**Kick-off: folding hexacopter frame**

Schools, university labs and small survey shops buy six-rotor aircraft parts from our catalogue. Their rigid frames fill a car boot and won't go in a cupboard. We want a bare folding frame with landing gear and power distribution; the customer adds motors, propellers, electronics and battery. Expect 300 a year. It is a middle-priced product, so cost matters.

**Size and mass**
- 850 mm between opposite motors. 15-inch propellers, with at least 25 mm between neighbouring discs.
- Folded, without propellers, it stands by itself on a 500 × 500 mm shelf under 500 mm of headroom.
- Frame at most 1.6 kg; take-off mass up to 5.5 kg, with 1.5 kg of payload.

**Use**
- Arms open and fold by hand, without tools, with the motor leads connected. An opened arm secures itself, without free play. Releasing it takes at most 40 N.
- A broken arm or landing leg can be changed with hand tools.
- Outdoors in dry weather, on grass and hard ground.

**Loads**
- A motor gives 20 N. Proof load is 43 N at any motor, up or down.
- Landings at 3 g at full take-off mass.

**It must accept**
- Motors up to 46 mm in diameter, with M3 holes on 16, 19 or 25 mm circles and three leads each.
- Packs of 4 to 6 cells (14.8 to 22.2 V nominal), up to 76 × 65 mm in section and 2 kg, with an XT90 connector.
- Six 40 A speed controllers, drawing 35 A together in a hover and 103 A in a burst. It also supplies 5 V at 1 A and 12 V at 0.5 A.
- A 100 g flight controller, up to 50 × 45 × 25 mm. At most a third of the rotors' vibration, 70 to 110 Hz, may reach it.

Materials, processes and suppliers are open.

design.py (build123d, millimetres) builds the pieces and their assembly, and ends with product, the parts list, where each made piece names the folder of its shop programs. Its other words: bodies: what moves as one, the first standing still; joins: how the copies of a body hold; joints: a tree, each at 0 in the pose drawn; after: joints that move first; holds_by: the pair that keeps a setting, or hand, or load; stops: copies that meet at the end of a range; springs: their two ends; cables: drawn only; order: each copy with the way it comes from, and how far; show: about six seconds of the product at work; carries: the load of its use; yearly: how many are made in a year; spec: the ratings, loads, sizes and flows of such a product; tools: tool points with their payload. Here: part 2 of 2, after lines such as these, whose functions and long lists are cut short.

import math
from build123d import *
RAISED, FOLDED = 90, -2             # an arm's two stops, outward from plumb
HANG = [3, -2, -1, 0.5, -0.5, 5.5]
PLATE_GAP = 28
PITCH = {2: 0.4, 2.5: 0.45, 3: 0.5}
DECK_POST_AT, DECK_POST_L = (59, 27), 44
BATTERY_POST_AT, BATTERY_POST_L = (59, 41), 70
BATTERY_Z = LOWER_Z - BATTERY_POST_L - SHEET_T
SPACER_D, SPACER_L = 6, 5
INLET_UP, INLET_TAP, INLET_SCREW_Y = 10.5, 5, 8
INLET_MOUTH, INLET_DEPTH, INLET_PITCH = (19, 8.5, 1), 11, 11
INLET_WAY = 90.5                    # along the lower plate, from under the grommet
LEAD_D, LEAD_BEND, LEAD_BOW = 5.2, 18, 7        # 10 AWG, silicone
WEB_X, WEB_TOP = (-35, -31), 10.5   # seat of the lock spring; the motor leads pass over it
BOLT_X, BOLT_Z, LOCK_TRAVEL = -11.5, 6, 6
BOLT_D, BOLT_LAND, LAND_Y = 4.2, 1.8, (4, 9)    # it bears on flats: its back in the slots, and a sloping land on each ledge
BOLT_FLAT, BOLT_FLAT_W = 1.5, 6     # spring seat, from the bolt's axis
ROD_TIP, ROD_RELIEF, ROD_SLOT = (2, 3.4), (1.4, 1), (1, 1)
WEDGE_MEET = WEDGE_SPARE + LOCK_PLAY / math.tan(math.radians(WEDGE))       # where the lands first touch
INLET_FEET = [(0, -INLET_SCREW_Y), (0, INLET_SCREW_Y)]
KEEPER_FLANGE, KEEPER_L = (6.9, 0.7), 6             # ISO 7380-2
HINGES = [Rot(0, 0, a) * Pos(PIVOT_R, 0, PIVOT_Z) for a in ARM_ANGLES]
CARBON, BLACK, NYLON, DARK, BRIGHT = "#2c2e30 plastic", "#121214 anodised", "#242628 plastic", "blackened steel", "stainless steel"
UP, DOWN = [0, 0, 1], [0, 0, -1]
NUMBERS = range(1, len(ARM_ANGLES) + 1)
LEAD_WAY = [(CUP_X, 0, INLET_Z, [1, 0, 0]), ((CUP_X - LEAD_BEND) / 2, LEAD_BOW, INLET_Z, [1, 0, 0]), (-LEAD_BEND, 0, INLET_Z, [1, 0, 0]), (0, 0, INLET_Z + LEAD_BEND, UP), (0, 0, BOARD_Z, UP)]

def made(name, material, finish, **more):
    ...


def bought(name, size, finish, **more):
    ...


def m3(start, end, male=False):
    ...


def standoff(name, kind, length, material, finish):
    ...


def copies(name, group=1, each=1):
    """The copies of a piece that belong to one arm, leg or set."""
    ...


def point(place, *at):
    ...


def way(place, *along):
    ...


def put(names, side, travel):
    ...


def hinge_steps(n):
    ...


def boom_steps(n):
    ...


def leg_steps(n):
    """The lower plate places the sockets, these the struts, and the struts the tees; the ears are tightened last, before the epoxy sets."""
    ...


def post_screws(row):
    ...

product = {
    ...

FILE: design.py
    "pieces": {k: v for piece in [
        *[made(n, "phenolic laminate", CARBON) for n in ("Lower plate", "Upper plate", "Cover deck", "Battery plate", "Tray", "Motor plate", "Arm tube", "Strut", "Skid")],
        *[made(n, "aluminium 6061-T6", BLACK) for n in ("Hinge body", "Arm socket")],
        made("Pivot pin", "alloy steel 42CrMo4", "brass"),      # pin and bolt are hardened, ground and brass plated
        made("Lock bolt", "alloy steel 42CrMo4", "brass", threads=[{"male": False, "d": ROD_TIP[0], "pitch": PITCH[ROD_TIP[0]], "from": [-BOLT_FLAT, 0, 0], "to": [BOLT_D / 2, 0, 0]}]),
        *[made(n, "PA6-GF30", NYLON) for n in ("Clamp half", "Strut socket", "Tee")],
        made("Lock knob", "aluminium 6061-T6", "#c01824 anodised"),
        made("Spring rod", "stainless steel 303", BRIGHT, threads=[{"male": True, "d": ROD_TIP[0], "pitch": PITCH[ROD_TIP[0]], "from": [0, 0, ROD_RELIEF[1]], "to": [0, 0, ROD_TIP[1]]}]),
        made("Lock spring", "stainless steel 304", BRIGHT),
        made("Power board", "FR4", "black plastic"),
        made("Foam sleeve", "foam", "black rubber"),
        standoff("Deck post", "brass hexagon", DECK_POST_L, "brass C360", "brass"), standoff("Battery post", "brass hexagon", BATTERY_POST_L, "brass C360", "brass"),
        standoff("Pillar", "round aluminium", PLATE_GAP, "aluminium 6061-T6", BLACK),
        bought("Board spacer", f"round nylon standoff M3 x {SPACER_L}, tapped through", NYLON, material="PA6", threads=[m3([0, 0, 0], [0, 0, SPACER_L])]),
        bought("Damper", "hollow damping ball for 6.5 mm holes, silicone Shore 30 A, 0.9 N/mm", "#4cc4e0 rubber", material="silicone"),
        bought("Skid plug", "ribbed rubber end plug for 9 x 1 tube", "black rubber", material="rubber EPDM"),
        bought("Battery plug", "XT90 plug in a screw-down holder, 2 poles, 90 A, 120 A in a burst", "black plastic", material="PA6", grams=14,
               threads=[m3([x, y, 0], [x, y, INLET_TAP]) for x, y in INLET_FEET]),
        bought("Lead grommet", "open rubber grommet for a 40 mm hole in 2 mm sheet", "black rubber", material="rubber EPDM"),
        # Screws in tapped metal, all plain nuts and the spring rods also take threadlocker
        # The cross screws back up the bonds: a strut's goes in wet with the epoxy, an arm tube's is only snug, 0.1 N m over its nut's drag
        bought("Plug screw", "ISO7380 M3x6", DARK),
        bought("Board screw", "ISO7380 M3x12", BRIGHT), bought("Board nut", "ISO4032 M3", BRIGHT),
        bought("Post screw", "ISO7380 M3x8", DARK), bought("Flange screw", "ISO7380 M3x6", DARK), bought("Flange insert", "INSERT M3x4", "brass"),
        bought("Upper hinge screw", "ISO4762 M2.5x6", DARK), bought("Lower hinge screw", "ISO7380 M2.5x6", DARK),
        bought("Pivot screw", "flanged button head screw M3 x 6 (ISO 7380-2)", BRIGHT, material="stainless steel 304", threads=[m3([0, 0, 0], [0, 0, -KEEPER_L], male=True)]),
        bought("Knob screw", "ISO4762 M2.5x8", DARK),
        bought("Pivot shim", "shim ring 5 x 8 x 0.5", "brass", material="brass C260"), bought("Wave washer", "DIN137 M5", BRIGHT),
        bought("Tube screw", "ISO7380 M2.5x30", BRIGHT), bought("Tube nut", "ISO10511 M2.5", BRIGHT),
        bought("Mount screw", "ISO7380 M3x35", BRIGHT), bought("Mount nut", "ISO4032 M3", BRIGHT),       # locked with medium threadlocker; three pitches stand out
        bought("Strut screw", "ISO7380 M2.5x22", DARK), bought("Tee screw", "ISO4762 M2.5x12", DARK), bought("Tee nut", "ISO10511 M2.5", DARK),
    ] for k, v in piece.items()},
    "bodies": {
        "frame": ["Lower plate-1"],
        **{f"arm {n}": [c for name, each in (("Arm socket", 1), ("Arm tube", 1), ("Tube screw", 1), ("Tube nut", 1), ("Clamp half", 4), ("Motor plate", 2), ("Mount screw", 4), ("Mount nut", 4))
                        for c in copies(name, n, each)] for n in NUMBERS},
        **{f"bolt {n}": [c for name, each in (("Lock bolt", 1), ("Spring rod", 1), ("Lock knob", 2), ("Knob screw", 2)) for c in copies(name, n, each)] for n in NUMBERS},
    },
    "joins": [      # each motor mount grips its tube by its own four screws, across the gap between the clamp halves
        *[[f"Arm tube-{n}", f"Arm socket-{n}", "glue"] for n in NUMBERS],       # toughened epoxy, on abraded faces
        *[[f"Strut-{n}", f"Strut socket-{n}", "glue"] for n in range(1, 5)],
        *[[f"Tee-{n}", held, "clamp"] for n in range(1, 5) for held in (f"Strut-{n}", f"Skid-{(n + 1) // 2}")],
        *[[c, f"Skid-{n}", "press"] for n in (1, 2) for c in copies("Foam sleeve", n, 3) + copies("Skid plug", n, 2)],
        *[[c, f"Strut socket-{n}", "press"] for n in range(1, 5) for c in copies("Flange insert", n, 4)],       # knurled, and melted in
        *[[c, plate, "snap"] for c in copies("Damper", 1, 4) for plate in ("Power board-1", "Tray-1")],
        ["Lead grommet-1", "Upper plate-1", "snap"],
    ],
    "joints": [joint for n, hinge, hang in zip(NUMBERS, HINGES, HANG) for joint in (
        {"name": f"fold {n}", "type": "hinge", "on": "frame", "moves": f"arm {n}", "at": point(hinge, 0, 0, 0), "axis": way(hinge, 0, -1, 0), "range": [FOLDED - hang, RAISED - hang],
         "after": {f"lock {n}": LOCK_TRAVEL},       # by hand only to fold: a rising arm's cam pushes the bolt back itself
         "holds_by": [f"Lock bolt-{n}", f"Arm socket-{n}"]},        # when level; a hanging arm is kept by the wave washer's friction
        {"name": f"lock {n}", "type": "slide", "on": "frame", "moves": f"bolt {n}", "at": point(hinge, BOLT_X, 0, BOLT_Z), "axis": way(hinge, -1, 0, 0), "range": [0, LOCK_TRAVEL]})],
    "stops": [{"joint": f"{joint} {n}", "at": at, "between": [f"{piece}-{n}", f"Hinge body-{n}"]} for n, hang in zip(NUMBERS, HANG)
              for joint, piece, ends in (("fold", "Arm socket", (FOLDED - hang, RAISED - hang)), ("lock", "Lock bolt", (0, LOCK_TRAVEL))) for at in ends],
    "springs": [{"copy": f"Lock spring-{n}", "from": ["frame", point(hinge, WEB_X[1], 0, BOLT_Z)], "to": [f"bolt {n}", point(hinge, BOLT_X - BOLT_FLAT, 0, BOLT_Z)]} for n, hinge in zip(NUMBERS, HINGES)],
    "cables": [{"d": LEAD_D, "finish": finish, "through": [["frame", [x, s * (INLET_PITCH / 2 + bow), z], heading] for x, bow, z, heading in LEAD_WAY]} for s, finish in ((1, "red rubber"), (-1, "black rubber"))],
    "order": [
        {"put": ["Lower plate-1"]},
        put(copies("Pillar", 1, 4), UP, 10), put(post_screws(1), DOWN, 12),
        *[step for steps in (hinge_steps, boom_steps) for n in NUMBERS for step in steps(n)],
        put(copies("Battery post", 1, 4), DOWN, 10), put(post_screws(6), UP, 12),
        *leg_steps(1), *leg_steps(2),
        {"group": "top", "steps": [{"put": ["Upper plate-1"]}, put("Lead grommet-1", UP, 10), put(copies("Deck post", 1, 4), UP, 10), put(post_screws(3), DOWN, 12),
                                   put(copies("Board screw", 1, 4), DOWN, 15), put(copies("Board spacer", 1, 4), UP, 12)]},
        put("@top", UP, 20), put(copies("Upper hinge screw", 1, 24), UP, 10), put(post_screws(2), UP, 12),
        {"group": "board", "steps": [{"put": ["Power board-1"]}, put(copies("Damper", 1, 4), UP, 10)]},
        {"put": ["Battery plug-1"], "path": [[INLET_WAY, 0, 0], [0, 0, 90]]},       # on the board's leads, down through the grommet
        put("@board", UP, 70), put(copies("Plug screw", 1, 2), DOWN, 20), put(copies("Board nut", 1, 4), UP, 10), put("Tray-1", UP, 40),
        put("Cover deck-1", UP, 10), put(post_screws(4), UP, 12), put("Battery plate-1", DOWN, 10), put(post_screws(5), DOWN, 12),
    ],
    "show": [
        {"move": {f"lock {n}": LOCK_TRAVEL for n in NUMBERS}, "seconds": 0.4},
        {"move": {f"fold {n}": RAISED - hang for n, hang in zip(NUMBERS, HANG)}, "seconds": 2},
        {"move": {f"lock {n}": WEDGE_MEET for n in NUMBERS}, "seconds": 0.8},
        {"move": {f"lock {n}": LOCK_TRAVEL for n in NUMBERS}, "seconds": 0.8},
        {"move": {f"fold {n}": 0 for n in NUMBERS}, "seconds": 2},
        {"move": {f"lock {n}": 0 for n in NUMBERS}, "seconds": 0.3},
    ],
    "tools": [{"on": "Battery plate-1", "at": [0, 0, BATTERY_Z], "payload_kg": 1.5}],
    "carries": [{"on": ["Battery plate-1"], "newtons": 35}, {"on": ["Tray-1"], "newtons": 1}],      # a 2 kg pack with the payload; the flight controller
    "spec": {"grams": 1400, "volts": 22.2, "loads": [{"joint": "fold 1", "newton_metres": 13}, {"joint": "fold 2", "newtons": 43}]},
}
